Subject: Standard-size digital servo with metal gears

Hello,

We sell radio-control parts online to people who race cars, fly models and build small robots. We want our own standard-size digital servo with metal gears, 50,000 a year. Most servos come back to us with stripped teeth, a burnt motor or a torn lead, and we want those returns gone.

At 7.4 V it must turn 60° in 0.11 s (545°/s), give 1.96 N·m at stall and hold 0.49 N·m continuously, drawing no more than 26 W. Customers use 20 mm horns, so the full stall load also pulls sideways on the shaft. Travel is 180° for pulses of 500 to 2,500 µs, from 3 V or 5 V receivers. The supply is 6.0 to 8.4 V. A jammed linkage must not burn it, and running past its travel must not break it. Free play at the horn should stay under 1°.

It has to drop into existing models. The frame opening is 40.5 × 20.5 mm with its edges broken by 0.3 mm. The frame is split, so the lead need not pass through the opening. Four 4.3 mm mounting holes lie on 48 × 10 mm, and the output axis is 9.9 mm from their middle. Horns have the 25-tooth, 5.9 mm spline and an M3 screw. The lead ends in a three-way JR-pattern plug, 2.54 mm pitch, good for 4 A. From the bottom to the shaft's tip we have 50 mm, and the mass limit is 90 g.

Cars throw wet grit at it, so it must keep out splashes and dust; we will not print a rating. People unpack servos by the lead, so it must take a 20 N pull.

Our photographs sell it. The outside needs an even, lasting colour and crisp edges, with no sink marks or mould lines.

Regards,
Purchasing

# The design

**What the numbers demand**

Stall torque on a 20 mm horn is 1.96 / 0.02 = 98 N sideways at the shaft's tip. At 7.4 V, 26 W allows 3.5 A. The frame leaves a body 20 mm wide, so the motor can be little over 17 mm across.

**1. A coreless motor, because the gears feel its inertia**

I choose a bought brushed motor, 17.4 mm across and 20.8 mm long without its rear boss: 20,300 rpm at 7.4 V, 3.3 mN·m/A, 1.15 Ω. The case keeps 1.25 mm of wall each side of its pocket. The 50 mm height would allow a longer motor, but this one suffices for the stall torque.

An iron-cored rotor loses. At 202:1 its inertia appears at the horn multiplied by 202², about 41,000, and every reversal or knock puts that through the teeth. A brushless motor needs three-phase drive and rotor sensing, which the brief does not require.

**2. Speed sets the ratio, and power sets the efficiency**

545°/s is 91 rpm, which a ratio of 20,300 / 91 = 223 gives only once the motor is up to speed. Starting from rest, the 2.5 g rotor loses about 0.01 s of the 0.11 s. I therefore take 202, for 603°/s. Stall then takes 1.96 / (202 × 0.8) = 12 mN·m, or 3.7 A, at an assumed 80% efficiency. A worm stage at 50% would need almost 6 A.

Three equal stages would each be 5.9:1. Even an 11-tooth pinion of module 0.3 then needs a 19 mm wheel, in a gear room 17.7 mm wide. I use four spur stages:

| Stage | Teeth | Module | Wheel face |
|---|---|---|---|
| Motor to A | 13:51 | 0.3 | 1.0 mm |
| A to B | 11:49 | 0.3 | 1.3 mm |
| B to C | 10:35 | 0.4 | 2.2 mm |
| C to output | 10:33 | 0.5 | 4.0 mm |

Pinions have +0.4 module of profile shift against undercut. Wheels have −0.4, which keeps the centres standard.

**3. The train folds back over the motor**

In a straight line the four centre distances add up to 38.35 mm. Between the output and the motor there are 20.35 mm. So gears A and C share a centre pin, and gear B runs on an outer pin.

That outer pin lies only 0.6 mm from the motor's axis. A small bridge therefore carries it over the motor pinion. Wheel B is a bell that drops over the bridge. A flat wheel above the bridge would lift its teeth by about 2.6 mm and make the servo taller.

**4. Teeth and pins sized at stall**

The last mesh carries 1.96 / 0.00825 / cos 20° = 253 N. On a 4 mm face and 0.656 mm of relative radius, the flanks bear 0.418 × √(253 × 206,000 / (4 × 0.656)) = 1,860 MPa. Stages two and three come to about 1,280 and 1,710 MPa. All six of these gears are hardened: pinions to 54 HRC, wheels to 50 HRC.

The pins are hardened 2 mm dowels held at both ends. The last mesh near the middle of a 10.1 mm span gives 253 × 10.1 / 4 / 0.785 = 814 MPa, and wheel C's mesh adds about a tenth. A 1.5 mm pin would see 2.4 times as much.

**5. The lower bearing goes under the output wheel**

A skirt on the output wheel holds a 5 × 11 × 3 mm bearing over a spigot on the deck. A 6 × 12 × 3 mm bearing sits under the top boss, 8.65 mm higher.

With the horn's pull in the worst direction for each bearing, the lower one carries 189 + 85 = 274 N and the upper 64 + 183 = 247 N. Their static ratings are about 282 and 295 N. These margins are thin.

**6. Stops in metal, ahead of the sensor**

A lug on the output wheel meets the top cover at ±100°, before the potentiometer ends at ±110°. The upper bearing's way in takes away much of the stop face, leaving about 0.78 × 1.95 mm. At stall that bears 296 / 1.52 = 195 MPa on the aluminium. An impact at full speed adds to it and needs a test.

**7. Feedback without play**

A potentiometer under the deck reads the output shaft directly and knows its angle at power-up. A magnetic sensor would need a second board there. The potentiometer's split shaft is 1.6 mm across its flats and springs into a 1.5 mm socket.

**8. Limit the current, not the customer**

Stalled at 8.4 V, the winding would take 7.3 A. That overloads the plug and cooks the motor. The board ends each pulse at 4.1 A, for a mean of 3.7 A in the winding, and holds the lead's mean current to 3.5 A. After 0.6 s of stall it folds back to 1.0 A, which still gives 0.0033 × 1.0 × 202 × 0.8 = 0.53 N·m.

The board is soldered to the motor's tabs, and a soft pad carries its heat into the bottom cover. The three-core lead leaves just above the lower seam. Three thin wires with a loop join the potentiometer.

**9. A milled aluminium case in three pieces**

Moulded plastic would let the gear centres spread more under load and would trap the motor's heat. Zinc has 2.4 times the density of aluminium, so the case's estimated 29 g would become 70 g and break the mass limit. Cast aluminium would still need every seat machined, and common casting alloys anodise unevenly. Milled 6061-T6 gives true seats, crisp chamfers and even colour. The price is machine time on 150,000 case pieces a year.

**10. Seals set by metal stops**

Each seam has a 0.5 mm silicone gasket. Metal stops leave it 0.4 mm, whatever the screw torque. Its ends are cut back by 0.25 mm, so that the squeezed rubber does not rub in the frame. An O-ring on the output journal is squeezed 12%. A grommet fills the lead's notch and is glued to the lead.

**Making**

- Case pieces and bridge: milled; bearing and pin seats cut in one set-up per piece. Case pieces anodised.
- Wheels and pinions: turned and hobbed. The teeth of pinions A, B and C are turned down at one end and pressed into broached holes, so teeth carry the torque.
- Output gear: metal injection moulded for its lug, blind socket and spline; then turned, hobbed, hardened and ground.
- Bushes: turned phosphor bronze.
- Gaskets, pads, label: die-cut. Grommet: moulded silicone. Clamp bar: stamped. Board: four-layer FR4.
- Bought: motor, potentiometer, bearings, dowels, O-ring, screws, lead and plug.

**Assembly and service**

1. Press the bush and centre pin into the deck. Fit the motor with its pinion, then the potentiometer and its clamp.
2. From above, fit gear A, the bridge with its pin, and the two motor screws.
3. Fit the output gear with its lower bearing, then gears B and C, greased.
4. Slide on the upper bearing and O-ring. Fit the gasket, top cover and four screws.
5. From below, solder the board; fit the grommet, gasket, bottom cover and four screws.
6. Test centre, travel and current limit; apply the label.

The top cover comes off without unsoldering anything, so every gear but the motor pinion can be changed.

**Check against the brief**

- Opening: met by the metal case, 40.4 × 20 mm, only 0.05 mm clear at each end, so it may come out at most 0.1 mm over length. Gaskets cut to the case's outline would be 0.95 mm wide at the ends and spread by 0.95 × 0.1 / 0.4 = 0.24 mm; even half of that outward would bulge past the opening and rub. Cut back by 0.25 mm, they are 0.7 mm wide there and spread by 0.7 × 0.1 / 0.4 = 0.18 mm, which stays inside the case's outline even if it all goes outward. Beside the screws they are about 2 mm wide and can spread by 2 × 0.1 / 0.4 = 0.5 mm. The crowned ends leave room for that, but the sides are only 0.25 mm clear, so the rubber may rub there; to be tested on squeezed samples, and cut back there too if it does.
- Holes, axis, spline, horn screw, plug pattern: met; 4.3 mm on 48 × 10 mm, 9.9 mm from their middle, 25 teeth on 5.9 mm, M3, JR at 2.54 mm.
- Height, 50 mm: met; 44.9 mm over the bottom screw heads.
- Mass, 90 g: met; the pieces add up to about 79 g and the lead's wires add about 5 g, which makes 84 g and leaves 6 g for the board's components. To be weighed.
- Speed: not shown. At 603°/s, unloaded at 7.4 V, and with about 0.01 s lost in starting, 60° takes 60 / 603 + 0.01 = 0.11 s. The train's drag is not in that sum, and a loss of 3°/s is enough to push it over; to be tested. Unless the test still shows 0.11 s, the first pair must become 14:50, which fits the same centres, and the bridge's 5.1 mm chamber must widen round the pinion, which would be 5.04 mm across. Stall would then take 4.0 A, and 0.49 N·m just over 1.0 A, so both current limits must rise too.
- Stall torque within 26 W: torque not shown. It takes 3.7 A if the train reaches the assumed 80% efficiency, with no margin and without the motor's own friction; to be tested. If it falls short, the pulses must end above 4.1 A. The stalled winding draws only 3.7² × 1.15 = 16 W. When the servo turns under load, the pulses, which end at about 4.1 A, run together and would draw up to 7.4 × 4.1 = 30 W. The firmware, still to be written, must therefore hold the lead's mean current to 3.5 A, or 7.4 × 3.5 = 26 W, which stall does not reach.
- Sideways pull at stall, 98 N: to be tested; the lower bearing carries 274 N of about 282 N. Knocks come on top, so it needs a higher static rating unless its races stay unmarked.
- Stripped teeth: to be tested; the last pair's flanks bear 1,860 MPa at stall. Bending at the tooth roots, which strips them, and pitting life are still to be worked out before release.
- Continuous 0.49 N·m: 0.53 N·m calculated at the lasting limit of 1.0 A; 0.9 A would give only 0.48 N·m. Below 74% efficiency that limit must rise. Temperature to be tested.
- Supply range, signals, 180° travel: provided for; to be tested with the firmware.
- Plug, 4 A: pulses end at about 4.1 A, but chopped at stall they heat the plug no more than a steady 3.4 A. When the servo turns slowly under load they run together and would overload it; with the lead's mean held to 3.5 A they heat it no more than a steady √(3.5 × 4.1) = 3.8 A; to be tested.
- Jammed linkage: to be tested; it depends on firmware still to be written.
- Overtravel: holds at stall torque, with 195 MPa against the aluminium's yield of about 275 MPa; impact to be worked out from the rotor's energy, for stop and teeth, and to be tested.
- Free play, 1°: about 0.7° estimated, 0.25° of it from the teeth; to be tested.
- Splashes and dust: to be tested. The gasket is only 0.85 mm wide along the sides and 0.7 mm at the ends.
- Lead pull, 20 N: to be tested.
- Finish: met on the case by milling and anodising; colour to be agreed on samples. The moulded grommet may show a fine parting line, so its mould parts at the outer flange's rear edge, which faces the case.
- 50,000 a year: not shown; milling time not costed, and the number of machines follows from it.

design.py (build123d, millimetres) builds the pieces and their assembly, and ends with product, the parts list, where each made piece names the folder of its shop programs. Its other words: bodies: what moves as one, the first standing still; joins: how the copies of a body hold; joints: a tree, each at 0 in the pose drawn; couples: gears, screws, belts and cables; cables: drawn only; order: each copy with the way it comes from, and how far; show: about six seconds of the product at work; yearly: how many are made in a year; spec: the ratings, loads, sizes and flows of such a product; drives: what moves each axis; tools: tool points with their payload. Part 1 of 2:

FILE: design.py
"""Standard-size digital servo with a coreless motor, four spur stages and a milled aluminium case.

Case coordinates: x along the case toward the spline end, y across, z up from the bottom cover's outer face."""
import math
from collections import namedtuple

from build123d import *


# ---- Case, outside
LENGTH, WIDTH = 40.4, 20
CROWN_R, CORNER_R = 50, 1.8  # the ends are arcs
EDGE_W, EDGE_H = 1.9, 1.1  # 30 degree chamfer round both covers
BOTTOM_H, MIDDLE_H, TOP_H = 3.7, 19.9, 14.2
GASKET_T, SEAM = 0.5, 0.4  # as cut, as squeezed
GASKET_BACK = 0.25  # off each end, where the squeezed rubber spreads by 0.18 and the frame is only 0.05 away
EAR_LENGTH, EAR_CROWN_R, EAR_CORNER_R = 55.4, 60, 1.5
EAR_Z, EAR_T = 4, 1.8  # above the top cover's rim
MOUNT_X, MOUNT_Y, MOUNT_D, MOUNT_SLOT = 48, 10, 4.3, 2.2  # standard servo mounting pattern
BOSS_D, BOSS_H, BOSS_R = 13.2, 1.5, 0.5
BLEND_R = 0.2  # at the foot of the boss and the roots of the ears
SCREW_X, SCREW_Y = 35, 16.2
RECESS_R, RECESS_DEPTH = 2, 1.7
LABEL_X, LABEL_L, LABEL_W, LABEL_T, LABEL_R = -9.7, 10, 15, 0.15, 0.6

# ---- Screws
M1_6, M2, M3 = 1.6, 2, 3
PITCH = {M1_6: 0.35, M2: 0.4, M3: 0.5}
CLEAR = {M1_6: 1.8, M2: 2.2}
CASE_HEAD = (3.6, 1.9)  # across, high
MOTOR_HEAD, POT_HEAD = (3.2, 1.3), (4.4, 1.1)
TOP_SCREW_L, BOTTOM_SCREW_L, MOTOR_SCREW_L, POT_SCREW_L = 18, 6, 4, 5
TOP_TAP, BOTTOM_TAP, TAP_ROOM = 6, 4.5, 1.2  # thread depths, and drilled depth under them
LEAD_IN, EDGE_BREAK = 0.3, 0.1

# ---- Gear train
Gear = namedtuple("Gear", "module teeth shift angle", defaults=(20,))
SHIFT, ROOT_FILLET = 0.4, 0.38  # in modules
BACKLASH = 0.012  # off each gear's teeth: 0.25 degrees at the output, and 0.7 with the play on pins and bearings


def stage(module, pinion, wheel):
    return Gear(module, pinion, SHIFT), Gear(module, wheel, -SHIFT)


def tip_d(gear):
    return gear.module * (gear.teeth + 2 + 2 * gear.shift)


def root_d(gear):
    return gear.module * (gear.teeth - 2.5 + 2 * gear.shift)


def centres(pinion, wheel):
    return pinion.module * (pinion.teeth + wheel.teeth) / 2


PINION_M, WHEEL_A = stage(0.3, 13, 51)
PINION_A, WHEEL_B = stage(0.3, 11, 49)
PINION_B, WHEEL_C = stage(0.4, 10, 35)
PINION_C, WHEEL_OUT = stage(0.5, 10, 33)
OUTPUT_X = 9.9
CENTRE_X = OUTPUT_X - centres(PINION_C, WHEEL_OUT)
OUTER_X = CENTRE_X - centres(PINION_B, WHEEL_C)
MOTOR_X = CENTRE_X - centres(PINION_M, WHEEL_A)
# The flanks of stages 2 to 4 bear 1280, 1710 and 1860 MPa at stall and half of that at rated torque, so all six gears are hardened.
FACE_A, FACE_B, FACE_C, FACE_OUT = 1, 1.3, 2.2, 4
PINION_HRC, WHEEL_HRC = 54, 50
PRESS, SLIP, PLAY, FLOAT = 0.02, 0.01, 0.03, 0.05  # interference, push fit, running clearance, end float
GAP = 0.4  # between faces that pass each other; end float and tilt leave 0.12 at least, anywhere in the train
# A pinion's teeth are turned down to stubs at one end, which key into its wheel.
Pinion = namedtuple("Pinion", "gear length stub_d stub_l")
SHAFT_A = Pinion(PINION_A, FACE_A + FACE_B + 2 * GAP - FLOAT, 3.5, FACE_A)
SHAFT_B = Pinion(PINION_B, 6, 4.3, 2.9)
SHAFT_C = Pinion(PINION_C, 6.9, 5.3, 2.45)
MOTOR_PINION_L, GEAR_EDGE = 2, 0.1
BELL_D, BELL_H, BELL_BORE, BELL_DEPTH, HUB_D = 9.8, 3.5, 8.2, 2.7, 6.4  # wheel B covers the bridge
PIN_BORE = 2
PIN_D, PIN_LEAD, CENTRE_PIN_L, OUTER_PIN_L = 2.005, 0.35, 14, 10  # ISO 8734 dowels, 2 m6
RUNNING_BORE, SLIDING_BORE = 2.03, 2.02  # in the pinions, with room for the quench; in the cover's bushes
BUSH_D, BUSH_L, COVER_BUSH_L, BUSH_PROUD = 4, 1.8, 2.2, 0.2  # pressing a bush in closes its bore by 0.008: the lower ones grip the pins

# ---- Output shaft
SPLINE_TEETH, SPLINE_D, SPLINE_ROOT_D, SPLINE_LAND = 25, 5.9, 5.25, 0.08  # 25T servo spline
SPLINE_PROUD, SPLINE_EDGE = 4.6, 0.5
RAMP = 30  # degrees: the spline's grooves run out on it, and it leads the O-ring into its groove
HORN_R = 20  # a usual horn
HORN_TAP, HORN_DRILL, HORN_SINK = 5.5, 7, 3.5  # M3 for the horn's screw
# Bearing loads at stall: 253 N from the last mesh, and 98 N on the horn in its worst direction.
Bearing = namedtuple("Bearing", "bore outside width inner_land outer_land")
UPPER = Bearing(6, 12, 3, 7.7, 10.4)  # MR126: 64 + 183 N, static rating 295 N
LOWER = Bearing(5, 11, 3, 6.8, 9.3)  # open 685 (the shielded one is 5 wide): 189 + 85 N, static rating 282 N
RING_PRESS, SPIGOT_PLAY, END_FLOAT = 0.01, 0.02, 0.1
LOWER_SEAT_D, SPIGOT_D = LOWER.outside - RING_PRESS, LOWER.bore - SPIGOT_PLAY  # N6, ground, on the ring that turns; the milled spigot is a slip fit
UPPER_SEAT_D, JOURNAL_D = UPPER.outside + SLIP, UPPER.bore - SLIP  # H7, bored, and g6: the cover goes on by hand and cannot preload the bearings
RELIEF = 0.2  # keeps a shoulder off the other ring
SKIRT_D, SKIRT_H = 13.4, FACE_B + GAP  # holds the lower bearing under the mesh, so that the upper one shares its load
COLLAR_D, COLLAR_R = 6.7, 0.5  # clears wheel C's tips by 0.16 at any end float: its fillet lies down in the wheel's dish
DISH_D, DISH_DEPTH = 12, 1.4
ORING_CORD, ORING_GROOVE_D, ORING_GROOVE_H, LIP_BORE = 1, 7.75, 1, 6.2  # squeezed 12%
STOP_IN, STOP_OUT, STOP_W, STOP_H, STOP_CORNER = 4.8, 7.2, 3, 2.4, 0.2  # lug on the output wheel
STOP_ANGLE, STOP_ROOM_R = 100, 8.7  # it meets the ends of its room in the cover, each way
SOCKET_L, SOCKET_W, SOCKET_DEPTH = 4.2, 1.5, 2.2  # 0.1 narrower than the potentiometer's flats
TRAVEL = 180

# ---- Motor, potentiometer and board
MOTOR_D, MOTOR_L, MOTOR_POCKET_D = 17.4, 20.8, 17.5
MOTOR_NOSE_D, MOTOR_NOSE_H, MOTOR_TAIL_D, MOTOR_TAIL_H = 6, 0.8, 5, 1.3
MOTOR_SHAFT_D, MOTOR_KNURL_D, MOTOR_SHAFT_L = 2, 2.03, 3.6
MOTOR_SCREW_PITCH, MOTOR_TAP = 11, 2.4
TAB_PITCH, TAB_W, TAB_T, TAB_L, TAB_HOLE = 10.6, 1.2, 0.3, 1.1, 1.8
TAB_SEAT_D, TAB_SEAT_H = 2.6, 0.2  # on the plastic end cap; they keep the board off the can's rim
POT_L, POT_W, POT_H, POT_BUSH_D, POT_BUSH_H = 10.5, 9.8, 4.2, 5, 1.2
POT_SHAFT_D, POT_FLATS, POT_SHAFT_L, POT_FLAT_L = 3, 1.6, 9, 6.5
POT_SLIT = 0.6  # the socket bends each prong in by 0.05: 4 N, which carries 10 N mm without play
POT_LUG_X, POT_LUG_PITCH, POT_LUG_L, POT_SCREW_PITCH = -3.5, 2.5, 2, 13.2
CLAMP_L, CLAMP_W, CLAMP_T, CLAMP_R = 17.4, 5, 1, 2  # bar across the potentiometer's back, seated on both posts
CUSHION_L, CUSHION_W, CUSHION_R = 8, 4.6, 0.5  # on top of the bar: about 50 N, or 1.4 MPa on the plastic
BOARD_W, BOARD_T, BOARD_HOLE, BOARD_SLOT = 15.4, 0.8, 5.6, 1.5
LEAD_PAD_X, LEAD_PAD_PITCH, LEAD_PAD_HOLE = 13.8, 2.1, 1
POT_PAD_X, POT_PAD_PITCH, POT_PAD_HOLE = 5.6, 1.6, 0.6
PAD_L, PAD_W, PAD_R = 22, 10, 1.5  # centred on the feet, against which it holds the board; it also insulates the solder joints
PAD_T, PAD_GAP = 1, 0.8  # pad and cushion as cut, as squeezed

# ---- Case, inside
ENDS = 20.2  # between the centres of the round ends of rooms and registers
GEAR_ROOM_W, GEAR_ROOM_H = 17.7, 8.8
REGISTER_W, REGISTER_PLAY, DECK_RISE = 18.3, 0.04, 1.4
CEILING_H, WHEEL_ROOM_D, UPPER_WAY_D = 11.5, 16.6, 12.8  # over gears B and C; the upper bearing's way in
ROOF_T, ROOF_RIB_W = 1.2, 6
CAVITY_W, CAVITY_DEPTH, CAVITY_X, CAVITY_R = 18, 19.2, -4.2, 3.2
POST_W, POST_R, POST_H, POT_PLAY = 5, 2.2, POT_H + PAD_GAP, 0.1
RIB_X, RIB_W, FOOT_D, PEG_D, PEG_H = 4.6, 3, 2.8, 1.4, 0.7  # each rib ends in a foot for the board and a peg for its slot
RIB_Y = (POT_W + POT_PLAY + RIB_W) / 2
PEDESTAL_D, PEDESTAL_FLAT, SPIGOT_H, SPIGOT_BORE = 6.6, 2.6, 2.9, 3.2
TRAY_W, TRAY_MOTOR_D, TRAY_MOTOR_Z = 16.2, 17.8, 2.3
LIP_H, LIP_X, LIP_PLAY = 1.4, 9, 0.1
LAND_ANGLE, LAND_R, LAND_X = 50, 1.5, -15.5  # the bottom cover's land reaches out toward each screw
BRIDGE_L, BRIDGE_W, BRIDGE_T = 16, 8, 1.2
TOWER_D, TOWER_H, CHAMBER_D, CHAMBER_H, WINDOW_D = 7.7, 5.2, 5.1, 2.9, 16.4

# ---- Grommet, lead and plug
CORE_D, LEAD_WEB, LEAD_PLAY = 1.4, 0.7, 0.05
NOTCH_W, NOTCH_H, NECK_W, NECK_H = 5.6, 2.4, 6, 2.8  # the notch squeezes the neck onto the lead by a fifth to a quarter of its rubber
SEAT_W, SEAT_DEPTH, SEAT_R = 9.4, 3.8, 1.1  # flat for the inner flange
INNER_FLANGE = (0.9, 7, 3.3)  # long, wide, high
SHOULDER, FLANGE = (0.8, 6.2, 3.2), (0.9, 7.4, 4.2)
SLEEVE_ROOT, SLEEVE_TIP, SLEEVE_L, GROMMET_R = (6, 3.2), (5.4, 2.8), 4.2, 0.3
PLUG_L, PLUG_W, PLUG_T, PLUG_PITCH = 14, 8, 2.7, 2.54  # JR servo plug
PLUG_NOSE_L, PLUG_STEP, PLUG_BEVEL, PLUG_MOUTH, PLUG_THROAT = 9.5, 0.1, 0.5, 1.6, 0.9
CONTACT_W, CONTACT_L, PLUG_WALL, PLUG_PIN = 1.7, 10, 0.8, 0.64
PLUG_AT, PLUG_HEADING = (70.3, 31, 8.2), 28  # its mouth, and the way toward its back

# ---- Levels above the bottom cover's outer face
MIDDLE_Z = BOTTOM_H + SEAM
TOP_Z = MIDDLE_Z + MIDDLE_H + SEAM
HEIGHT = TOP_Z + TOP_H
MOTOR_Z = MIDDLE_Z + CAVITY_DEPTH
DECK_Z = MIDDLE_Z + MIDDLE_H + DECK_RISE
BOARD_Z = MOTOR_Z - MOTOR_L - TAB_SEAT_H - BOARD_T
FLOOR_T = BOARD_Z - PAD_GAP
FOOT_H = MIDDLE_Z - BOARD_Z - BOARD_T
BRIDGE_Z = DECK_Z - BRIDGE_T
BUSH_Z = DECK_Z + BUSH_PROUD - BUSH_L
OUTER_BUSH_Z = BRIDGE_Z + TOWER_H + BUSH_PROUD - BUSH_L
A_Z = DECK_Z + BUSH_PROUD + FLOAT
C_Z = A_Z + SHAFT_A.length + FLOAT
C_TOP = C_Z + SHAFT_C.length
B_Z = C_TOP - SHAFT_B.length
WHEEL_B_Z = A_Z + FACE_A + GAP
WHEEL_B_H = B_Z + SHAFT_B.stub_l - WHEEL_B_Z
OUTPUT_Z = C_Z
LOWER_Z = OUTPUT_Z - SKIRT_H
PEDESTAL_H = LOWER_Z - DECK_Z
UPPER_Z = TOP_Z + CEILING_H - BUSH_PROUD  # the upper bearing and the cover's bushes
COLLAR_Z = UPPER_Z - END_FLOAT
ORING_Z = UPPER_Z + UPPER.width
SPLINE_Z = ORING_Z + ORING_GROOVE_H - END_FLOAT  # the journal ends and the ramp begins
TIP_Z = HEIGHT + BOSS_H + SPLINE_PROUD
LEAD_Z = MIDDLE_Z + NOTCH_H / 2
WALL_X = (ENDS + CAVITY_W) / 2  # inner face of the near wall

CORNERS = [(x * SCREW_X / 2, y * SCREW_Y / 2) for x, y in ((1, 1), (-1, 1), (-1, -1), (1, -1))]
MOUNTS = [(x * MOUNT_X / 2, y * MOUNT_Y / 2) for x, y in ((1, 1), (-1, 1), (-1, -1), (1, -1))]
MOTOR_SCREWS = [(MOTOR_X, y * MOTOR_SCREW_PITCH / 2) for y in (1, -1)]
POT_SCREWS = [(OUTPUT_X, y * POT_SCREW_PITCH / 2) for y in (1, -1)]
TABS = [(MOTOR_X, y * TAB_PITCH / 2) for y in (1, -1)]
LEAD_PADS = [(LEAD_PAD_X, y * LEAD_PAD_PITCH) for y in (1, 0, -1)]  # signal, plus, minus
POT_PADS = [(POT_PAD_X, y * POT_PAD_PITCH) for y in (1, 0, -1)]  # minus, wiper, plus
FEET = [(RIB_X, y * RIB_Y) for y in (1, -1)]
ON_BASE = (Align.CENTER, Align.CENTER, Align.MIN)


# ---- Outlines
def level(z):
    return Plane.XY.offset(z)


def crowned(length=LENGTH, crown_r=CROWN_R, corner_r=CORNER_R):
    """The case in plan: straight sides, crowned ends, round corners."""
    x, y = length / 2 - crown_r + math.sqrt(crown_r**2 - (WIDTH / 2) ** 2), WIDTH / 2
    with BuildSketch() as plan:
        with BuildLine():
            Line((-x, -y), (x, -y))
            ThreePointArc((x, -y), (length / 2, 0), (x, y))
            Line((x, y), (-x, y))
            ThreePointArc((-x, y), (-length / 2, 0), (-x, -y))
        make_face()
        if corner_r:
            fillet(plan.vertices(), corner_r)
    return plan.sketch


def oval(width, x0=-ENDS / 2, x1=ENDS / 2):
    """A round-ended room between two centres on the long centre line."""
    with BuildSketch() as plan:
        with Locations(((x0 + x1) / 2, 0)):
            SlotCenterToCenter(x1 - x0, width)
    return plan.sketch


def opening_corners(width):
    """Corners and radii of the gasket's opening: the register's oval, filled out by tangents beside each screw."""
    r, angle = width / 2, math.radians(LAND_ANGLE)
    corner, apex = ENDS / 2 + r * math.tan(angle / 2), ENDS / 2 + r / math.sin(angle)
    return [(side * x, side * y, radius) for side in (1, -1) for x, y, radius in ((corner, -r, LAND_R), (apex, 0, r), (corner, r, LAND_R))]


def opening(width):
    corners = opening_corners(width)
    with BuildSketch() as plan:
        Polygon(*[corner[:2] for corner in corners], align=None)
        for x, y, radius in corners:
            fillet(plan.vertices().sort_by_distance((x, y, 0))[0], radius)
    return plan.sketch


def lead_section():
    """The way through the grommet follows the flat lead's three cores."""
    with BuildSketch() as section:
        Rectangle(2 * CORE_D, LEAD_WEB)
        with GridLocations(CORE_D, 0, 3, 1):
            Circle((CORE_D + LEAD_PLAY) / 2)
    return section.sketch


def corner_recesses():
    """Room for the screw heads, open to the side and the end."""
    with BuildSketch() as plan:
        with GridLocations(SCREW_X + 2 * RECESS_R, SCREW_Y + 2 * RECESS_R, 2, 2):
            RectangleRounded(4 * RECESS_R, 4 * RECESS_R, RECESS_R)
    return plan.sketch


def cavity(reach=None):
    """The room for potentiometer and circuit in the middle case, with a rib on each side wall, or with the rib drawn out to x = reach."""
    with BuildSketch() as plan:
        add(oval(CAVITY_W))
        with Locations((CAVITY_X, 0)):
            Rectangle(LENGTH, WIDTH, align=(Align.MIN, Align.CENTER), mode=Mode.INTERSECT)
        fillet(plan.vertices().group_by(Axis.X)[0], CAVITY_R)
        start, end = RIB_X - RIB_W / 2, reach or RIB_X + RIB_W / 2
        with GridLocations(0, 2 * RIB_Y - RIB_W + WIDTH, 1, 2), Locations((RIB_X, 0)):
            SlotOverall(WIDTH, RIB_W, rotation=90, mode=Mode.SUBTRACT)
            if reach:
                Rectangle(reach - RIB_X, WIDTH, align=(Align.MIN, Align.CENTER), mode=Mode.SUBTRACT)
        fillet([v for v in plan.vertices() if min(abs(v.X - start), abs(v.X - end)) < 1e-3 and abs(v.Y) > RIB_Y + 1], POST_R)
    return plan.sketch


def pot_room():
    """The cavity's deepest part, where the ribs widen to two posts that flank the potentiometer."""
    return cavity(OUTPUT_X + POST_W / 2)


def pedestal():
    """The lower bearing's shoulder, with a flat that clears wheel A."""
    with BuildSketch() as plan:
        with Locations((OUTPUT_X, 0)):
            Circle(PEDESTAL_D / 2)
        with Locations((OUTPUT_X - PEDESTAL_FLAT, 0)):
            Rectangle(PEDESTAL_D, PEDESTAL_D, align=(Align.MAX, Align.CENTER), mode=Mode.SUBTRACT)
    return plan.sketch


def upper_room():
    """The top cover's room for pinion B and wheel C."""
    return oval(WHEEL_ROOM_D, OUTER_X, CENTRE_X)


def roof_pocket():
    """A horseshoe that thins the roof round the rib with the two bushes."""
    r = (WHEEL_ROOM_D + ROOF_RIB_W) / 4
    with BuildSketch() as plan:
        with BuildLine() as way:
            Line((CENTRE_X, r), (OUTER_X, r))
            CenterArc((OUTER_X, 0), r, 90, 180)
            Line((OUTER_X, -r), (CENTRE_X, -r))
        SlotArc(way.wire(), (WHEEL_ROOM_D - ROOF_RIB_W) / 2)
    return plan.sketch


def bridge_recess():
    with BuildSketch() as plan:
        with Locations((OUTER_X, 0)):
            SlotOverall(BRIDGE_L, BRIDGE_W, rotation=90)
    return plan.sketch


def bridge_flange():
    with BuildSketch() as plan:
        SlotOverall(BRIDGE_L - PLAY, BRIDGE_W - PLAY, rotation=90)
    return plan.sketch


def grommet_seat():
    """A flat in the near wall for the grommet's inner flange."""
    with BuildSketch() as plan:
        with Locations((WALL_X, 0)):
            RectangleRounded(SEAT_W / 2, SEAT_W, SEAT_R, align=(Align.MAX, Align.CENTER))
    return plan.sketch


def stop_room():
    """The sector in which the stop lug swings; its ends are flat, as the lug's sides meet them."""
    r, angle = STOP_ROOM_R - STOP_W / 2, math.radians(STOP_ANGLE)
    with BuildSketch() as plan:
        with BuildLine():
            CenterArc((0, 0), STOP_ROOM_R, -STOP_ANGLE, 2 * STOP_ANGLE)
            Polyline(polar(STOP_ROOM_R, angle), (0, 0), polar(STOP_ROOM_R, -angle))
        make_face()
        for side in (1, -1):
            with Locations(polar(r / 2, side * angle)):
                SlotCenterToCenter(r, STOP_W, rotation=side * STOP_ANGLE)
    return plan.sketch


def stop_lug():
    with BuildSketch() as plan:
        with Locations((STOP_IN, 0)):
            RectangleRounded(STOP_OUT - STOP_IN, STOP_W, STOP_CORNER, align=(Align.MIN, Align.CENTER))
    return plan.sketch


def polar(r, angle):
    return r * math.cos(angle), r * math.sin(angle)


def flank(gear, thinning):
    """Radius and half angle along a tooth's side: two points of the root fillet, then the involute from its foot to the tip."""
    pressure, root, fillet_r = math.radians(gear.angle), root_d(gear) / 2, ROOT_FILLET * gear.module
    base = gear.module * gear.teeth / 2 * math.cos(pressure)
    at_base = (math.pi / 2 + 2 * gear.shift * math.tan(pressure) - thinning / gear.module) / gear.teeth + math.tan(pressure) - pressure
    first, last = (math.sqrt(max((r / base) ** 2 - 1, 0)) for r in (root + fillet_r, tip_d(gear) / 2))
    rolls = [first + (last - first) * k / 4 for k in range(5)]
    involute = [(base * math.hypot(1, roll), at_base - roll + math.atan(roll)) for roll in rolls]
    foot, wide = involute[0]
    return [(root, wide + fillet_r / root), (root + 0.3 * (foot - root), wide + 0.2 * fillet_r / root), *involute]


def toothed(gear, thinning=BACKLASH):
    """A spur gear in plan, with one tooth on +x."""
    side, step = flank(gear, thinning), 2 * math.pi / gear.teeth
    (root, wide), (tip, narrow) = side[0], side[-1]
    with BuildLine(mode=Mode.PRIVATE) as tooth:
        for way in (-1, 1):
            points = [polar(r, way * half) for r, half in side]
            ThreePointArc(*points[:3])
            Spline(*points[2:])
        ThreePointArc(polar(tip, -narrow), (tip, 0), polar(tip, narrow))
        ThreePointArc(polar(root, wide), polar(root, step / 2), polar(root, step - wide))
    with BuildSketch() as plan:
        make_face([edge.rotate(Axis.Z, k * math.degrees(step)) for k in range(gear.teeth) for edge in tooth.edges()])
    return plan.sketch


def spline_outline():
    """The corners of the spline's vee teeth, with a land at tip and root."""
    step, tip, root = 2 * math.pi / SPLINE_TEETH, SPLINE_D / 2, SPLINE_ROOT_D / 2
    return [polar(r, k * step + middle + side * SPLINE_LAND / 2 / r) for k in range(SPLINE_TEETH) for r, middle in ((tip, 0), (root, step / 2)) for side in (-1, 1)]


def stub_hole(pinion):
    """The broached hole that grips a pinion's stub teeth on their tips and flanks."""
    with BuildSketch() as plan:
        add(toothed(pinion.gear, BACKLASH + PRESS))
        Circle(pinion.stub_d / 2, mode=Mode.INTERSECT)
    return plan.sketch


def turned(*points):
    """A half section (radius, height) to revolve about z."""
    with BuildSketch(Plane.XZ) as half:
        Polygon(*points, align=None)
    return half.sketch


def lead_in(d, z, into, angle=45):
    """The chamfer at a bore's mouth; into is +1 if the bore runs up from there."""
    flare = LEAD_IN * math.tan(math.radians(angle))
    with BuildPart() as cone:
        revolve(turned((0, z), (d / 2 + flare, z), (d / 2, z + into * LEAD_IN), (0, z + into * LEAD_IN)), Axis.Z)
    return cone.part


def slot_lead_in(length, width, z, into, rotation=0):
    """The same at the mouth of a round-ended pocket."""
    with BuildPart() as funnel:
        with BuildSketch(level(z)):
            SlotOverall(length + 2 * LEAD_IN, width + 2 * LEAD_IN, rotation)
        with BuildSketch(level(z + into * LEAD_IN)):
            SlotOverall(length, width, rotation)
        loft(ruled=True)
    return funnel.part


def ears():
    """Both ears, with their blends into the cover's ends."""
    with BuildPart() as piece:
        with BuildSketch(level(EAR_Z)):
            Rectangle(2 * EAR_LENGTH, 2 * WIDTH)
        extrude(amount=EAR_T)
        extrude(crowned(), 2 * EAR_Z + EAR_T)
        fillet([edge for face in piece.faces().filter_by(Plane.XY) for edge in face.inner_wires().edges()], BLEND_R)
        with BuildSketch():
            add(crowned(EAR_LENGTH, EAR_CROWN_R, EAR_CORNER_R))
            with Locations(*MOUNTS):
                Circle(MOUNT_D / 2, mode=Mode.SUBTRACT)
            with GridLocations(EAR_LENGTH, MOUNT_Y, 2, 2):
                Rectangle(EAR_LENGTH - MOUNT_X, MOUNT_SLOT, mode=Mode.SUBTRACT)
        extrude(amount=TOP_H, mode=Mode.INTERSECT)
    return piece.part


# ---- Case
def make_top_cover():
    """Origin in the middle of its rim."""
    seat_z = UPPER_Z - TOP_Z
    with BuildPart() as cover:
        extrude(crowned(corner_r=0), TOP_H)
        face = cover.faces().sort_by(Axis.Z)[-1]
        chamfer(face.edges(), EDGE_W, EDGE_H, reference=face)
        with BuildSketch(level(TOP_H)):
            add(corner_recesses())
        extrude(amount=-RECESS_DEPTH, mode=Mode.SUBTRACT)
        fillet(cover.edges().filter_by(Axis.Z).group_by(SortBy.LENGTH)[-1], CORNER_R)
        add(ears())
        with Locations((OUTPUT_X, 0, TOP_H)):
            Cylinder(BOSS_D / 2, BOSS_H, align=ON_BASE)
        foot, rim = cover.edges(Select.LAST).filter_by(GeomType.CIRCLE).sort_by(Axis.Z)
        fillet(rim, BOSS_R)
        fillet(foot, BLEND_R)
        with Locations(*CORNERS):
            Hole(CLEAR[M2] / 2)
        # Rebate for the deck, whose top stops the cover and sets the gasket's squeeze
        extrude(oval(REGISTER_W), DECK_RISE - SEAM, mode=Mode.SUBTRACT)
        add(slot_lead_in(ENDS + REGISTER_W, REGISTER_W, 0, 1), mode=Mode.SUBTRACT)
        # Gear rooms, and the roof thinned round a rib that holds the bushes
        extrude(oval(GEAR_ROOM_W), GEAR_ROOM_H, mode=Mode.SUBTRACT)
        extrude(upper_room(), CEILING_H, mode=Mode.SUBTRACT)
        extrude(roof_pocket(), TOP_H - ROOF_T, dir=(0, 0, 1), mode=Mode.SUBTRACT)
        # Bush seats, the stop's room, bearing seat and O-ring groove, whose mouth clears the inner ring
        with Locations((CENTRE_X, 0), (OUTER_X, 0)):
            Cylinder(BUSH_D / 2, seat_z + COVER_BUSH_L, align=ON_BASE, mode=Mode.SUBTRACT)
            add(lead_in(BUSH_D, CEILING_H, 1), mode=Mode.SUBTRACT)
        with BuildSketch(), Locations((OUTPUT_X, 0)):
            add(stop_room())
            Circle(UPPER_WAY_D / 2)
        extrude(amount=CEILING_H, mode=Mode.SUBTRACT)
        with Locations((OUTPUT_X, 0)):
            add(lead_in(UPPER_SEAT_D, CEILING_H, 1), mode=Mode.SUBTRACT)
            Cylinder(UPPER_SEAT_D / 2, seat_z + UPPER.width, align=ON_BASE, mode=Mode.SUBTRACT)
            add(lead_in(ORING_GROOVE_D, seat_z + UPPER.width, 1, RAMP), mode=Mode.SUBTRACT)
            Cylinder(ORING_GROOVE_D / 2, seat_z + UPPER.width + ORING_GROOVE_H, align=ON_BASE, mode=Mode.SUBTRACT)
            Hole(LIP_BORE / 2)
    return cover.part


def make_middle_case():
    """Origin in the middle of its lower face."""
    deck = MIDDLE_H + DECK_RISE
    with BuildPart() as case:
        extrude(crowned(), MIDDLE_H)
        extrude(oval(REGISTER_W - REGISTER_PLAY), deck)
        chamfer(case.edges().group_by(Axis.Z)[-1], EDGE_BREAK)
        extrude(pedestal(), deck + PEDESTAL_H)
        with Locations((OUTPUT_X, 0, deck + PEDESTAL_H)):
            Cylinder(SPIGOT_D / 2, SPIGOT_H, align=ON_BASE)
        chamfer(case.edges().group_by(Axis.Z)[-1], LEAD_IN)
        # From below: motor pocket, cavity, grommet notch and seat
        with Locations((MOTOR_X, 0)):
            Cylinder(MOTOR_POCKET_D / 2, CAVITY_DEPTH, align=ON_BASE, mode=Mode.SUBTRACT)
            add(lead_in(MOTOR_POCKET_D, 0, 1), mode=Mode.SUBTRACT)
            Hole(MOTOR_NOSE_D / 2)
            add(lead_in(MOTOR_NOSE_D, CAVITY_DEPTH, 1), mode=Mode.SUBTRACT)
        extrude(cavity(), CAVITY_DEPTH - POST_H, mode=Mode.SUBTRACT)
        extrude(pot_room(), CAVITY_DEPTH, mode=Mode.SUBTRACT)
        with Locations((LENGTH / 2, 0)):
            Box(NOTCH_W, NOTCH_W, NOTCH_H, align=ON_BASE, mode=Mode.SUBTRACT)
        extrude(grommet_seat(), SEAT_DEPTH, mode=Mode.SUBTRACT)
        with Locations((OUTPUT_X, 0)):
            Cylinder(POT_BUSH_D / 2, CAVITY_DEPTH + POT_BUSH_H + RELIEF, align=ON_BASE, mode=Mode.SUBTRACT)
            add(lead_in(POT_BUSH_D, CAVITY_DEPTH, 1), mode=Mode.SUBTRACT)
            Hole(SPIGOT_BORE / 2)
        # Feet and pegs for the board
        with BuildSketch(), Locations(*FEET):
            Circle(FOOT_D / 2)
        extrude(amount=-FOOT_H)
        with BuildSketch(), Locations(*FEET):
            Circle(PEG_D / 2)
        extrude(amount=-FOOT_H - PEG_H)
        chamfer(case.edges().group_by(Axis.Z)[0], LEAD_IN)
        # From above: bridge recess and bush seat
        with BuildSketch(level(deck)):
            add(bridge_recess())
        extrude(amount=-BRIDGE_T, mode=Mode.SUBTRACT)
        with Locations((OUTER_X, 0)):
            add(slot_lead_in(BRIDGE_L, BRIDGE_W, deck, -1, 90), mode=Mode.SUBTRACT)
        with Locations((CENTRE_X, 0, BUSH_Z - MIDDLE_Z)):
            Cylinder(BUSH_D / 2, BUSH_L, align=ON_BASE, mode=Mode.SUBTRACT)
            add(lead_in(BUSH_D, BUSH_L - BUSH_PROUD, -1), mode=Mode.SUBTRACT)
        with Locations(*MOTOR_SCREWS):
            Hole(CLEAR[M1_6] / 2)
        # Tapped holes
        with Locations(*POT_SCREWS):
            Hole(M2 / 2)
        with Locations(*CORNERS):
            add(tapped(M2, BOTTOM_TAP, BOTTOM_TAP + TAP_ROOM, 0, 1), mode=Mode.SUBTRACT)
            add(tapped(M2, TOP_TAP, TOP_TAP + TAP_ROOM, MIDDLE_H, -1), mode=Mode.SUBTRACT)
    return case.part


def tapped(d, thread, drilled, z, into):
    """A blind tapped hole from height z, with the drill's 140 degree point."""
    core = (d - PITCH[d]) / 2
    point = drilled + core * math.tan(math.radians(20))
    with BuildPart() as hole:
        revolve(turned(*[(r, z + into * depth) for r, depth in ((0, 0), (d / 2, 0), (d / 2, thread), (core, thread), (core, drilled), (0, point))]), Axis.Z)
    return hole.part


def make_bottom_cover():
    """Origin in the middle of its outer face."""
    with BuildPart() as cover:
        extrude(crowned(corner_r=0), BOTTOM_H)
        face = cover.faces().sort_by(Axis.Z)[0]
        chamfer(face.edges(), EDGE_W, EDGE_H, reference=face)
        extrude(corner_recesses(), RECESS_DEPTH, mode=Mode.SUBTRACT)
        fillet(cover.edges().filter_by(Axis.Z).group_by(SortBy.LENGTH)[-1], CORNER_R)
        # Land that stops the cover on the middle case and sets the gasket's squeeze
        with BuildSketch(level(BOTTOM_H)):
            add(opening(REGISTER_W - LIP_PLAY))
            with Locations((LAND_X, 0)):
                Rectangle(LENGTH, WIDTH, align=(Align.MAX, Align.CENTER), mode=Mode.SUBTRACT)
            Rectangle(LENGTH, SEAT_W, mode=Mode.SUBTRACT)
        extrude(amount=SEAM)
        # Lip that locates it in the middle case, open for the grommet
        with BuildSketch(level(BOTTOM_H)):
            add(oval(CAVITY_W - LIP_PLAY))
            with Locations((LIP_X, 0)):
                Rectangle(LENGTH, WIDTH, align=(Align.MAX, Align.CENTER), mode=Mode.SUBTRACT)
            Rectangle(LENGTH, SEAT_W, mode=Mode.SUBTRACT)
        extrude(amount=LIP_H)
        # Tray for the board, and room for the motor's end
        with BuildSketch(level(FLOOR_T)):
            add(oval(TRAY_W))
        extrude(amount=BOTTOM_H + LIP_H, mode=Mode.SUBTRACT)
        chamfer(cover.edges().group_by(Axis.Z)[-1].filter_by(lambda edge: abs((edge @ 0 - edge @ 1).X) > 1e-3 and abs((edge @ 0.5).Y) > SEAT_W / 2 + 0.1), LEAD_IN)
        with Locations((MOTOR_X, 0, TRAY_MOTOR_Z)):
            Cylinder(TRAY_MOTOR_D / 2, BOTTOM_H, align=ON_BASE, mode=Mode.SUBTRACT)
        with Locations(*CORNERS):
            Hole(CLEAR[M2] / 2)
    return cover.part


def make_gasket():
    """Before it is squeezed; origin in its middle."""
    with BuildPart() as gasket:
        with BuildSketch():
            add(crowned(LENGTH - 2 * GASKET_BACK))
            add(opening(REGISTER_W), mode=Mode.SUBTRACT)
            with Locations(*CORNERS):
                Circle(CLEAR[M2] / 2, mode=Mode.SUBTRACT)
        extrude(amount=GASKET_T / 2, both=True)
    return gasket.part


def make_label():
    with BuildPart() as label:
        with BuildSketch():
            RectangleRounded(LABEL_L, LABEL_W, LABEL_R)
        extrude(amount=LABEL_T)
    return label.part


def make_grommet():
    """Origin on the lead's centre line at the wall's inner face; the lead runs along x and is glued in, which relieves its solder joints."""
    wall = LENGTH / 2 - WALL_X
    sleeve_x = wall + SHOULDER[0] + FLANGE[0]
    with BuildPart() as grommet:
        with BuildSketch(Plane.YZ):
            Rectangle(NECK_W, NECK_H)
        extrude(amount=wall)
        with BuildSketch(Plane.YZ):
            with Locations((0, -NECK_H / 2)):
                RectangleRounded(*INNER_FLANGE[1:], GROMMET_R, align=(Align.CENTER, Align.MIN))
        extrude(amount=-INNER_FLANGE[0])
        for x, (long, wide, high) in ((wall, SHOULDER), (wall + SHOULDER[0], FLANGE)):
            with BuildSketch(Plane.YZ.offset(x)):
                RectangleRounded(wide, high, GROMMET_R)
            extrude(amount=long)
        for x, size in ((sleeve_x, SLEEVE_ROOT), (sleeve_x + SLEEVE_L, SLEEVE_TIP)):
            with BuildSketch(Plane.YZ.offset(x)):
                RectangleRounded(*size, GROMMET_R)
        loft(ruled=True)
        with BuildSketch(Plane.YZ):
            add(lead_section())
        extrude(amount=sleeve_x + SLEEVE_L, both=True, mode=Mode.SUBTRACT)
    return grommet.part


# ---- Gear train
def make_bridge():
    """Carries the outer pin's bush over the motor pinion; its flange fits the deck's recess. Origin under the outer pin."""
    with BuildPart() as bridge:
        extrude(bridge_flange(), BRIDGE_T)
        Cylinder(TOWER_D / 2, TOWER_H, align=ON_BASE)
        with Locations((0, 0, OUTER_BUSH_Z - BRIDGE_Z)):
            Cylinder(BUSH_D / 2, BUSH_L, align=ON_BASE, mode=Mode.SUBTRACT)
        add(lead_in(BUSH_D, TOWER_H, -1), mode=Mode.SUBTRACT)
        for x, d in ((MOTOR_X, CHAMBER_D), (CENTRE_X, WINDOW_D)):
            with Locations((x - OUTER_X, 0)):
                Cylinder(d / 2, CHAMBER_H, align=ON_BASE, mode=Mode.SUBTRACT)
        with Locations(*[(x - OUTER_X, y) for x, y in MOTOR_SCREWS]):
            Hole(CLEAR[M1_6] / 2)
    return bridge.part


def stub_section(pinion):
    """Radius and height along a pinion's stubs, from their lead-in to the shoulder."""
    stub = (pinion.stub_d + PRESS) / 2
    return [(stub - GEAR_EDGE, 0), (stub, LEAD_IN), (stub, pinion.stub_l)]


def cut_pinion(pinion):
    with BuildPart() as piece:
        extrude(toothed(pinion.gear), pinion.length, dir=(0, 0, 1))
        outside = tip_d(pinion.gear)
        revolve(turned(*stub_section(pinion), (outside, pinion.stub_l), (outside, 0)), Axis.Z, mode=Mode.SUBTRACT)
        Hole(RUNNING_BORE / 2)
    return piece.part


def make_pinion_a():
    return cut_pinion(SHAFT_A)


def make_pinion_b():
    return cut_pinion(SHAFT_B)


def make_pinion_c():
    return cut_pinion(SHAFT_C)


def make_motor_pinion():
    with BuildPart() as pinion:
        extrude(toothed(PINION_M), MOTOR_PINION_L, dir=(0, 0, 1))
        Hole(MOTOR_SHAFT_D / 2)
    return pinion.part


def flat_wheel(gear, face, pinion):
    with BuildPart() as wheel:
        with BuildSketch():
            add(toothed(gear))
            add(stub_hole(pinion), mode=Mode.SUBTRACT)
        extrude(amount=face, dir=(0, 0, 1))
    return wheel.part


def make_wheel_a():
    return flat_wheel(WHEEL_A, FACE_A, SHAFT_A)


def make_wheel_c():
    return flat_wheel(WHEEL_C, FACE_C, SHAFT_C)


def make_wheel_b():
    with BuildPart() as wheel:
        extrude(toothed(WHEEL_B), FACE_B, dir=(0, 0, 1))
        Cylinder(BELL_D / 2, BELL_H, align=ON_BASE)
        Cylinder(HUB_D / 2, WHEEL_B_H, align=ON_BASE)
        Cylinder(BELL_BORE / 2, BELL_DEPTH, align=ON_BASE, mode=Mode.SUBTRACT)
        extrude(stub_hole(SHAFT_B), WHEEL_B_H, dir=(0, 0, 1), mode=Mode.SUBTRACT)
    return wheel.part


def ramp(d):
    """The cone on which the spline's grooves run out, from the diameter d up to their roots."""
    z, slope = SPLINE_Z - OUTPUT_Z, 2 * math.tan(math.radians(RAMP))
    foot, top = (z + (JOURNAL_D - across) / slope for across in (d, SPLINE_ROOT_D - 2 * EDGE_BREAK))
    return turned((0, foot), (d / 2, foot), (SPLINE_ROOT_D / 2 - EDGE_BREAK, top), (0, top))


def dish():
    """The ring that is cored out of the output wheel round the collar."""
    with BuildPart() as ring:
        with BuildSketch(level(FACE_OUT)):
            Circle(DISH_D / 2)
            Circle(COLLAR_D / 2, mode=Mode.SUBTRACT)
        extrude(amount=-DISH_DEPTH)
        fillet(ring.edges().group_by(Axis.Z)[0], COLLAR_R)
    return ring.part


def socket():
    """The room for the potentiometer's prongs, from the floor of the lower bearing's relief."""
    z = LOWER.width + RELIEF - SKIRT_H
    with BuildPart() as room:
        with BuildSketch(level(z)):
            SlotOverall(SOCKET_L, SOCKET_W)
        extrude(amount=SOCKET_DEPTH)
        add(slot_lead_in(SOCKET_L, SOCKET_W, z, 1))
    return room.part


def make_output_gear():
    """Wheel, skirt, stop lug, journal and spline in one. Origin under the wheel."""
    collar, spline, tip = (z - OUTPUT_Z for z in (COLLAR_Z, SPLINE_Z, TIP_Z))
    r = SPLINE_D / 2
    with BuildPart() as gear:
        extrude(toothed(WHEEL_OUT), FACE_OUT, dir=(0, 0, 1))
        Cylinder(COLLAR_D / 2, collar, align=ON_BASE)
        add(dish(), mode=Mode.SUBTRACT)
        extrude(stop_lug(), FACE_OUT + STOP_H)
        Cylinder(JOURNAL_D / 2, spline, align=ON_BASE)
        revolve(ramp(JOURNAL_D), Axis.Z)
        with BuildSketch(level(spline)):
            Polygon(*spline_outline(), align=None)
        extrude(amount=tip - spline, dir=(0, 0, 1))
        revolve(turned((r - SPLINE_EDGE, tip), (r + SPLINE_EDGE, tip), (r + SPLINE_EDGE, tip - 2 * SPLINE_EDGE)), Axis.Z, mode=Mode.SUBTRACT)
        add(tapped(M3, HORN_TAP, HORN_DRILL, tip, -1), mode=Mode.SUBTRACT)
        revolve(turned((0, tip), (HORN_SINK / 2, tip), (0, tip - HORN_SINK / 2)), Axis.Z, mode=Mode.SUBTRACT)
        # Skirt with the seat of the lower bearing, its relief, and the sensor's socket
        with Locations((0, 0, -SKIRT_H)):
            Cylinder(SKIRT_D / 2, SKIRT_H, align=ON_BASE)
            Cylinder(LOWER_SEAT_D / 2, LOWER.width, align=ON_BASE, mode=Mode.SUBTRACT)
            add(lead_in(LOWER_SEAT_D, 0, 1), mode=Mode.SUBTRACT)
            Cylinder(LOWER.outer_land / 2, LOWER.width + RELIEF, align=ON_BASE, mode=Mode.SUBTRACT)
        add(socket(), mode=Mode.SUBTRACT)
    return gear.part


def bush(length, bore):
    """Thrust face up."""
    with BuildPart() as piece:
        Cylinder((BUSH_D + PRESS) / 2, length, align=ON_BASE)
        chamfer(piece.edges().group_by(Axis.Z)[0], LEAD_IN)
        chamfer(piece.edges().group_by(Axis.Z)[-1], EDGE_BREAK)
        Hole(bore / 2)
        add(lead_in(bore, length, -1), mode=Mode.SUBTRACT)
    return piece.part


def make_pin_bush():
    return bush(BUSH_L, PIN_BORE)


def make_cover_bush():
    return bush(COVER_BUSH_L, SLIDING_BORE)


# ---- Electrics
def make_board():
    """Origin under the case's middle."""
    with BuildPart() as board:
        extrude(oval(BOARD_W), BOARD_T)
        for places, d in (([(MOTOR_X, 0)], BOARD_HOLE), (TABS, TAB_HOLE), (LEAD_PADS, LEAD_PAD_HOLE), (POT_PADS, POT_PAD_HOLE)):
            with Locations(*places):
                Hole(d / 2)
        with BuildSketch(), GridLocations(0, 2 * RIB_Y + BOARD_W, 1, 2), Locations((RIB_X, 0)):
            SlotCenterToCenter(BOARD_W, BOARD_SLOT, rotation=90)
        extrude(amount=BOARD_T, mode=Mode.SUBTRACT)
    return board.part


def pad(length, width, radius):
    """Before it is squeezed."""
    with BuildPart() as piece:
        with BuildSketch():
            RectangleRounded(length, width, radius)
        extrude(amount=PAD_T)
    return piece.part


def make_thermal_pad():
    return pad(PAD_L, PAD_W, PAD_R)


def make_clamp_cushion():
    return pad(CUSHION_W, CUSHION_L, CUSHION_R)


def make_clamp_bar():
    with BuildPart() as bar:
        with BuildSketch():
            RectangleRounded(CLAMP_W, CLAMP_L, CLAMP_R)
        extrude(amount=CLAMP_T)
        with GridLocations(0, POT_SCREW_PITCH, 1, 2):
            Hole(CLEAR[M2] / 2)
    return bar.part


# ---- Bought parts
def make_motor_can():
    """Origin in the front face. Shell, magnet and plastic end cap as one"""
    r, nose, bore = MOTOR_D / 2, (MOTOR_NOSE_D - SLIP) / 2, MOTOR_SHAFT_D / 2 + PLAY
    with BuildPart() as can:
        revolve(turned((bore, MOTOR_NOSE_H), (nose - EDGE_BREAK, MOTOR_NOSE_H), (nose, MOTOR_NOSE_H - EDGE_BREAK), (nose, 0), (r - 0.3, 0), (r, -0.3), (r, -MOTOR_L),
                       (MOTOR_TAIL_D / 2, -MOTOR_L), (MOTOR_TAIL_D / 2, -MOTOR_L - MOTOR_TAIL_H), (0, -MOTOR_L - MOTOR_TAIL_H), (0, -MOTOR_L), (bore, -MOTOR_L),
                       (bore, -18.5), (7.7, -18.5), (7.7, -3), (6.6, -3), (6.6, -16.5), (bore, -16.5)), Axis.Z)
        with GridLocations(0, TAB_PITCH, 1, 2), Locations((0, 0, -MOTOR_L - TAB_L)):
            Box(TAB_W, TAB_T, TAB_L, align=ON_BASE)
        with GridLocations(0, TAB_PITCH, 1, 2), Locations((0, 0, -MOTOR_L - TAB_SEAT_H)):
            Cylinder(TAB_SEAT_D / 2, TAB_SEAT_H, align=ON_BASE)
        with GridLocations(0, MOTOR_SCREW_PITCH, 1, 2):
            Hole(M1_6 / 2, MOTOR_TAP)
    return can.part


def make_motor_rotor():
    """Shaft, commutator disc and the cup of wire. The shaft's knurl is drawn smooth, over its crests"""
    r, knurl, knurl_z = MOTOR_SHAFT_D / 2, MOTOR_KNURL_D / 2, MOTOR_SHAFT_L - MOTOR_PINION_L
    with BuildPart() as rotor:
        revolve(turned((0, MOTOR_SHAFT_L), (r - LEAD_IN, MOTOR_SHAFT_L), (knurl, MOTOR_SHAFT_L - LEAD_IN), (knurl, knurl_z), (r, knurl_z), (r, -16.6),
                       (6.85, -16.6), (6.85, -3.5), (7.45, -3.5), (7.45, -17.6), (2, -17.6), (2, -18.4), (r, -18.4), (r, -20.5), (0, -20.5)), Axis.Z)
    return rotor.part


def make_pot_body():
    """Origin in the face that bears on the deck."""
    with BuildPart() as body:
        with BuildSketch():
            RectangleRounded(POT_L, POT_W, 1)
        extrude(amount=-POT_H)
        chamfer(body.edges().group_by(Axis.Z)[-1], LEAD_IN)
        Cylinder((POT_BUSH_D - PLAY) / 2, POT_BUSH_H, align=ON_BASE)
        chamfer(body.edges().group_by(Axis.Z)[-1], EDGE_BREAK)
        with Locations((0, 0, -POT_H / 2)):
            Cylinder((POT_SHAFT_D + 2 * PLAY) / 2, POT_H, align=ON_BASE, mode=Mode.SUBTRACT)
        with GridLocations(0, POT_LUG_PITCH, 1, 3), Locations((POT_LUG_X, 0, -POT_H - POT_LUG_L)):
            Box(0.3, 1, POT_LUG_L, align=ON_BASE)
    return body.part


def make_pot_shaft():
    """Its prongs are drawn free."""
    with BuildPart() as shaft:
        with Locations((0, 0, FLOAT - POT_H / 2)):
            Cylinder(POT_SHAFT_D / 2, POT_SHAFT_L + POT_H / 2 - FLOAT, align=ON_BASE)
        with GridLocations(0, POT_FLATS + POT_SHAFT_D, 1, 2), Locations((0, 0, POT_SHAFT_L - POT_FLAT_L)):
            Box(POT_SHAFT_D, POT_SHAFT_D, POT_FLAT_L, align=ON_BASE, mode=Mode.SUBTRACT)
        chamfer(shaft.edges().group_by(Axis.Z)[-1], LEAD_IN)
        with Locations((0, 0, POT_SHAFT_L - POT_FLAT_L)):
            Box(POT_SHAFT_D, POT_SLIT, POT_FLAT_L, align=ON_BASE, mode=Mode.SUBTRACT)
    return shaft.part


def inner_ring(bearing):
    with BuildPart() as ring:
        Cylinder(bearing.inner_land / 2, bearing.width, align=ON_BASE)
        Hole(bearing.bore / 2)
    return ring.part

def outer_ring(bearing):
    """With the balls and their cage as one band"""
    r, land, band, w = bearing.outside / 2, bearing.outer_land / 2, bearing.inner_land / 2 + PLAY, bearing.width
    with BuildPart() as ring:
        revolve(turned((land, 0), (r, 0), (r, w), (land, w), (land, w - RELIEF), (band, w - RELIEF), (band, RELIEF), (land, RELIEF)), Axis.Z)
    return ring.part


def make_upper_inner_ring():
    return inner_ring(UPPER)


def make_upper_outer_ring():
    return outer_ring(UPPER)


def make_lower_inner_ring():
    return inner_ring(LOWER)


def make_lower_outer_ring():
    return outer_ring(LOWER)


def make_o_ring():
    with BuildPart() as ring:
        Torus((UPPER.bore + ORING_CORD) / 2, ORING_CORD / 2)
    return ring.part


def dowel(length):
    """Its lead is on z = 0, the end that is pressed in; the other end is rounded."""
    r, lead = PIN_D / 2, PIN_LEAD * math.tan(math.radians(15))
    with BuildPart() as piece:
        revolve(turned((0, 0), (r - lead, 0), (r, PIN_LEAD), (r, length), (0, length)), Axis.Z)
        fillet(piece.edges().group_by(Axis.Z)[-1], 0.08 * PIN_BORE)
    return piece.part


def make_centre_pin():
    return dowel(CENTRE_PIN_L)


def make_outer_pin():
    return dowel(OUTER_PIN_L)


def screw(d, length, head):
    """Domed pan head with a cross recess and four fine marks between its arms. Origin under the head."""
    r, high = head[0] / 2, head[1]
    with BuildPart() as piece:
        with BuildSketch(Plane.XZ):
            with BuildLine():
                Polyline((0, high), (0, -length), (d / 2 - LEAD_IN, -length), (d / 2, LEAD_IN - length), (d / 2, 0), (r, 0), (r, 0.7 * high))
                TangentArc((0, high), (r, 0.7 * high), tangent=(1, 0))
            make_face()
        revolve(axis=Axis.Z)
        for turns, reach, floor, wide in (((0, 90), 0.6 * d, 0.3 * high, 0.13 * d), ((45, 135), 0.5 * d, 0.5 * high, 0.04 * d)):
            for turn in turns:
                with BuildSketch(Plane.XZ.rotated((0, 0, turn))):
                    Polygon((-reach, high), (-0.15 * d, floor), (0.15 * d, floor), (reach, high), align=None)
                extrude(amount=wide, both=True, mode=Mode.SUBTRACT)
    return piece.part


def make_top_screw():
    return screw(M2, TOP_SCREW_L, CASE_HEAD)


def make_bottom_screw():
    return screw(M2, BOTTOM_SCREW_L, CASE_HEAD)


def make_motor_screw():
    return screw(M1_6, MOTOR_SCREW_L, MOTOR_HEAD)


def make_pot_screw():
    return screw(M2, POT_SCREW_L, POT_HEAD)


def make_plug():
    """Origin in its mouth; the lead enters from +x, the three ways lie along z."""
    with BuildPart() as plug:
        with BuildSketch(Plane.YZ):
            Rectangle(PLUG_T - 2 * PLUG_STEP, PLUG_W - 2 * PLUG_STEP)
        extrude(amount=PLUG_NOSE_L)
        chamfer(plug.edges().filter_by(Axis.X).group_by(Axis.Y)[0], PLUG_BEVEL)  # the bevels key it in the receiver
        with BuildSketch(Plane.YZ.offset(PLUG_NOSE_L)):
            Rectangle(PLUG_T, PLUG_W)
        extrude(amount=PLUG_L - PLUG_NOSE_L)
        with BuildSketch(Plane.YZ):
            with GridLocations(0, PLUG_PITCH, 1, 3):
                Rectangle(PLUG_MOUTH, PLUG_MOUTH)
        extrude(amount=(PLUG_MOUTH - PLUG_THROAT) / 2, taper=45, mode=Mode.SUBTRACT)
        for x, side in ((0, PLUG_THROAT), (PLUG_WALL, CONTACT_W)):
            with BuildSketch(Plane.YZ.offset(x)):
                with GridLocations(0, PLUG_PITCH, 1, 3):
                    Rectangle(side, side)
            extrude(amount=PLUG_L, mode=Mode.SUBTRACT)
        with BuildSketch(Plane.XZ.offset(-PLUG_T / 2)):  # windows of the contacts' latches
            with GridLocations(0, PLUG_PITCH, 1, 3), Locations((PLUG_L / 3, 0)):
                Rectangle(3, 1.2)
        extrude(amount=PLUG_T / 2, mode=Mode.SUBTRACT)
    return plug.part


def make_contact():
    """Crimp socket for a 0.64 square pin."""
    with BuildPart() as contact:
        with BuildSketch(Plane.YZ):
            Rectangle(CONTACT_W, CONTACT_W)
        extrude(amount=CONTACT_L)
        with BuildSketch(Plane.YZ):
            Rectangle(PLUG_PIN, PLUG_PIN)
        extrude(amount=0.6 * CONTACT_L, mode=Mode.SUBTRACT)
    return contact.part


# ---- Places
LYING = Location((0, 0, WIDTH / 2), (90, 0, 0))
PLUG_PLACE = Location(PLUG_AT, (0, 0, PLUG_HEADING))
UP, DOWN = [0, -1, 0], [0, 1, 0]


def at(x, y, z, turn=0, flipped=False):
    return LYING * Pos(x, y, z) * Rot(0, 0, turn) * Rot(180 * flipped, 0, 0)


def point(x, y, z):
    return [x, -z, y + WIDTH / 2]


def way(x, y, z):
    return [x, -z, y]


def meshed(gear, turn, other, toward):
    """How far other is turned to mesh with gear, from which it lies in the direction toward."""
    return toward + 180 + 180 / other.teeth - (turn - toward) * gear.teeth / other.teeth


TURN_C = meshed(WHEEL_OUT, 0, PINION_C, 180)
TURN_B = meshed(WHEEL_C, TURN_C, PINION_B, 180)
TURN_A = meshed(WHEEL_B, TURN_B, PINION_A, 0)
TURN_M = meshed(WHEEL_A, TURN_A, PINION_M, 180)

if __name__ == "__main__":
    gasket, pin_bush, cover_bush, contact = make_gasket(), make_pin_bush(), make_cover_bush(), make_contact()
    top_screw, bottom_screw, motor_screw, pot_screw = make_top_screw(), make_bottom_screw(), make_motor_screw(), make_pot_screw()
    assembly = Compound(children=[
        at(0, 0, MIDDLE_Z) * make_middle_case(),  # Middle case-1
        at(0, 0, TOP_Z) * make_top_cover(),  # Top cover-1
        at(0, 0, 0) * make_bottom_cover(),  # Bottom cover-1
        *[at(0, 0, z - SEAM / 2) * gasket for z in (TOP_Z, MIDDLE_Z)],  # Gasket
        *[at(x, y, HEIGHT - RECESS_DEPTH) * top_screw for x, y in CORNERS],  # Top screw
        *[at(x, y, RECESS_DEPTH, flipped=True) * bottom_screw for x, y in CORNERS],  # Bottom screw
        at(LABEL_X, 0, HEIGHT) * make_label(),  # Label-1
        at(WALL_X, 0, LEAD_Z) * make_grommet(),  # Grommet-1
        at(MOTOR_X, 0, MOTOR_Z) * make_motor_can(),  # Motor can-1
        at(MOTOR_X, 0, MOTOR_Z) * make_motor_rotor(),  # Motor rotor-1
        at(MOTOR_X, 0, MOTOR_Z + MOTOR_SHAFT_L - MOTOR_PINION_L, TURN_M) * make_motor_pinion(),  # Motor pinion-1
        *[at(x, y, DECK_Z) * motor_screw for x, y in MOTOR_SCREWS],  # Motor screw
        at(OUTER_X, 0, BRIDGE_Z) * make_bridge(),  # Bridge-1
        *[at(x, 0, z) * pin_bush for x, z in ((CENTRE_X, BUSH_Z), (OUTER_X, OUTER_BUSH_Z))],  # Pin bush
        *[at(x, 0, UPPER_Z + COVER_BUSH_L, flipped=True) * cover_bush for x in (CENTRE_X, OUTER_X)],  # Cover bush
        at(CENTRE_X, 0, BUSH_Z) * make_centre_pin(),  # Centre pin-1
        at(OUTER_X, 0, OUTER_BUSH_Z) * make_outer_pin(),  # Outer pin-1
        at(CENTRE_X, 0, A_Z, TURN_A) * make_wheel_a(),  # Wheel A-1
        at(CENTRE_X, 0, A_Z, TURN_A) * make_pinion_a(),  # Pinion A-1
        at(OUTER_X, 0, WHEEL_B_Z, TURN_B) * make_wheel_b(),  # Wheel B-1
        at(OUTER_X, 0, B_Z, TURN_B) * make_pinion_b(),  # Pinion B-1
        at(CENTRE_X, 0, C_TOP - SHAFT_C.stub_l, TURN_C) * make_wheel_c(),  # Wheel C-1
        at(CENTRE_X, 0, C_TOP, TURN_C, flipped=True) * make_pinion_c(),  # Pinion C-1
        at(OUTPUT_X, 0, OUTPUT_Z) * make_output_gear(),  # Output gear-1
        at(OUTPUT_X, 0, LOWER_Z) * make_lower_inner_ring(),  # Lower bearing inner-1
        at(OUTPUT_X, 0, LOWER_Z) * make_lower_outer_ring(),  # Lower bearing outer-1
        at(OUTPUT_X, 0, UPPER_Z) * make_upper_inner_ring(),  # Upper bearing inner-1
        at(OUTPUT_X, 0, UPPER_Z) * make_upper_outer_ring(),  # Upper bearing outer-1
        at(OUTPUT_X, 0, ORING_Z + ORING_CORD / 2) * make_o_ring(),  # O-ring-1
        at(OUTPUT_X, 0, MOTOR_Z) * make_pot_body(),  # Potentiometer body-1
        at(OUTPUT_X, 0, MOTOR_Z) * make_pot_shaft(),  # Potentiometer shaft-1
        at(OUTPUT_X, 0, MOTOR_Z - POST_H) * make_clamp_cushion(),  # Clamp cushion-1
        at(OUTPUT_X, 0, MOTOR_Z - POST_H - CLAMP_T) * make_clamp_bar(),  # Clamp bar-1
        *[at(x, y, MOTOR_Z - POST_H - CLAMP_T, flipped=True) * pot_screw for x, y in POT_SCREWS],  # Potentiometer screw
        at(0, 0, BOARD_Z) * make_board(),  # Board-1
        at(RIB_X, 0, FLOOR_T) * make_thermal_pad(),  # Thermal pad-1
        PLUG_PLACE * make_plug(),  # Plug-1
        *[PLUG_PLACE * Pos(PLUG_WALL, 0, k * PLUG_PITCH) * contact for k in (1, 0, -1)],  # Contact
    ])


# ---- Product
def made(folder, material, finish):
    return {"folder": folder, "material": material, "finish": finish}


def bought(name, material, finish, grams, **more):
    return {"bought": name, "material": material, "finish": finish, "grams": grams, **more}


def thread(male, d, start, end):
    return {"male": male, "d": d, "pitch": PITCH[d], "from": start, "to": end}


def bought_screw(kind, d, length, grams):
    return bought(f"{kind} screw M{d} x {length}, cross recess, nickel plated, with thread-locking patch", "steel", "nickel", grams, threads=[thread(True, d, [0, 0, 0], [0, 0, -length])])


def bought_dowel(length, grams):
    return bought(f"hardened dowel pin {PIN_BORE} m6 x {length}, steel, ISO 8734", "hardened steel, 60 HRC", "ground steel", grams)


def hinge(name, x, z, **more):
    return {"name": name, "type": "hinge", "on": "case", "moves": name, "at": point(x, 0, z), "axis": UP, **more}


def mesh(follows, drive, pinion, wheel, between):
    return {"follows": follows, "drive": drive, "ratio": -wheel.teeth / pinion.teeth, "between": between}


def copies(name, count):
    return [f"{name}-{k + 1}" for k in range(count)]


def put(names, side, travel):
    return {"put": [names] if isinstance(names, str) else names, "from": side, "travel": travel}
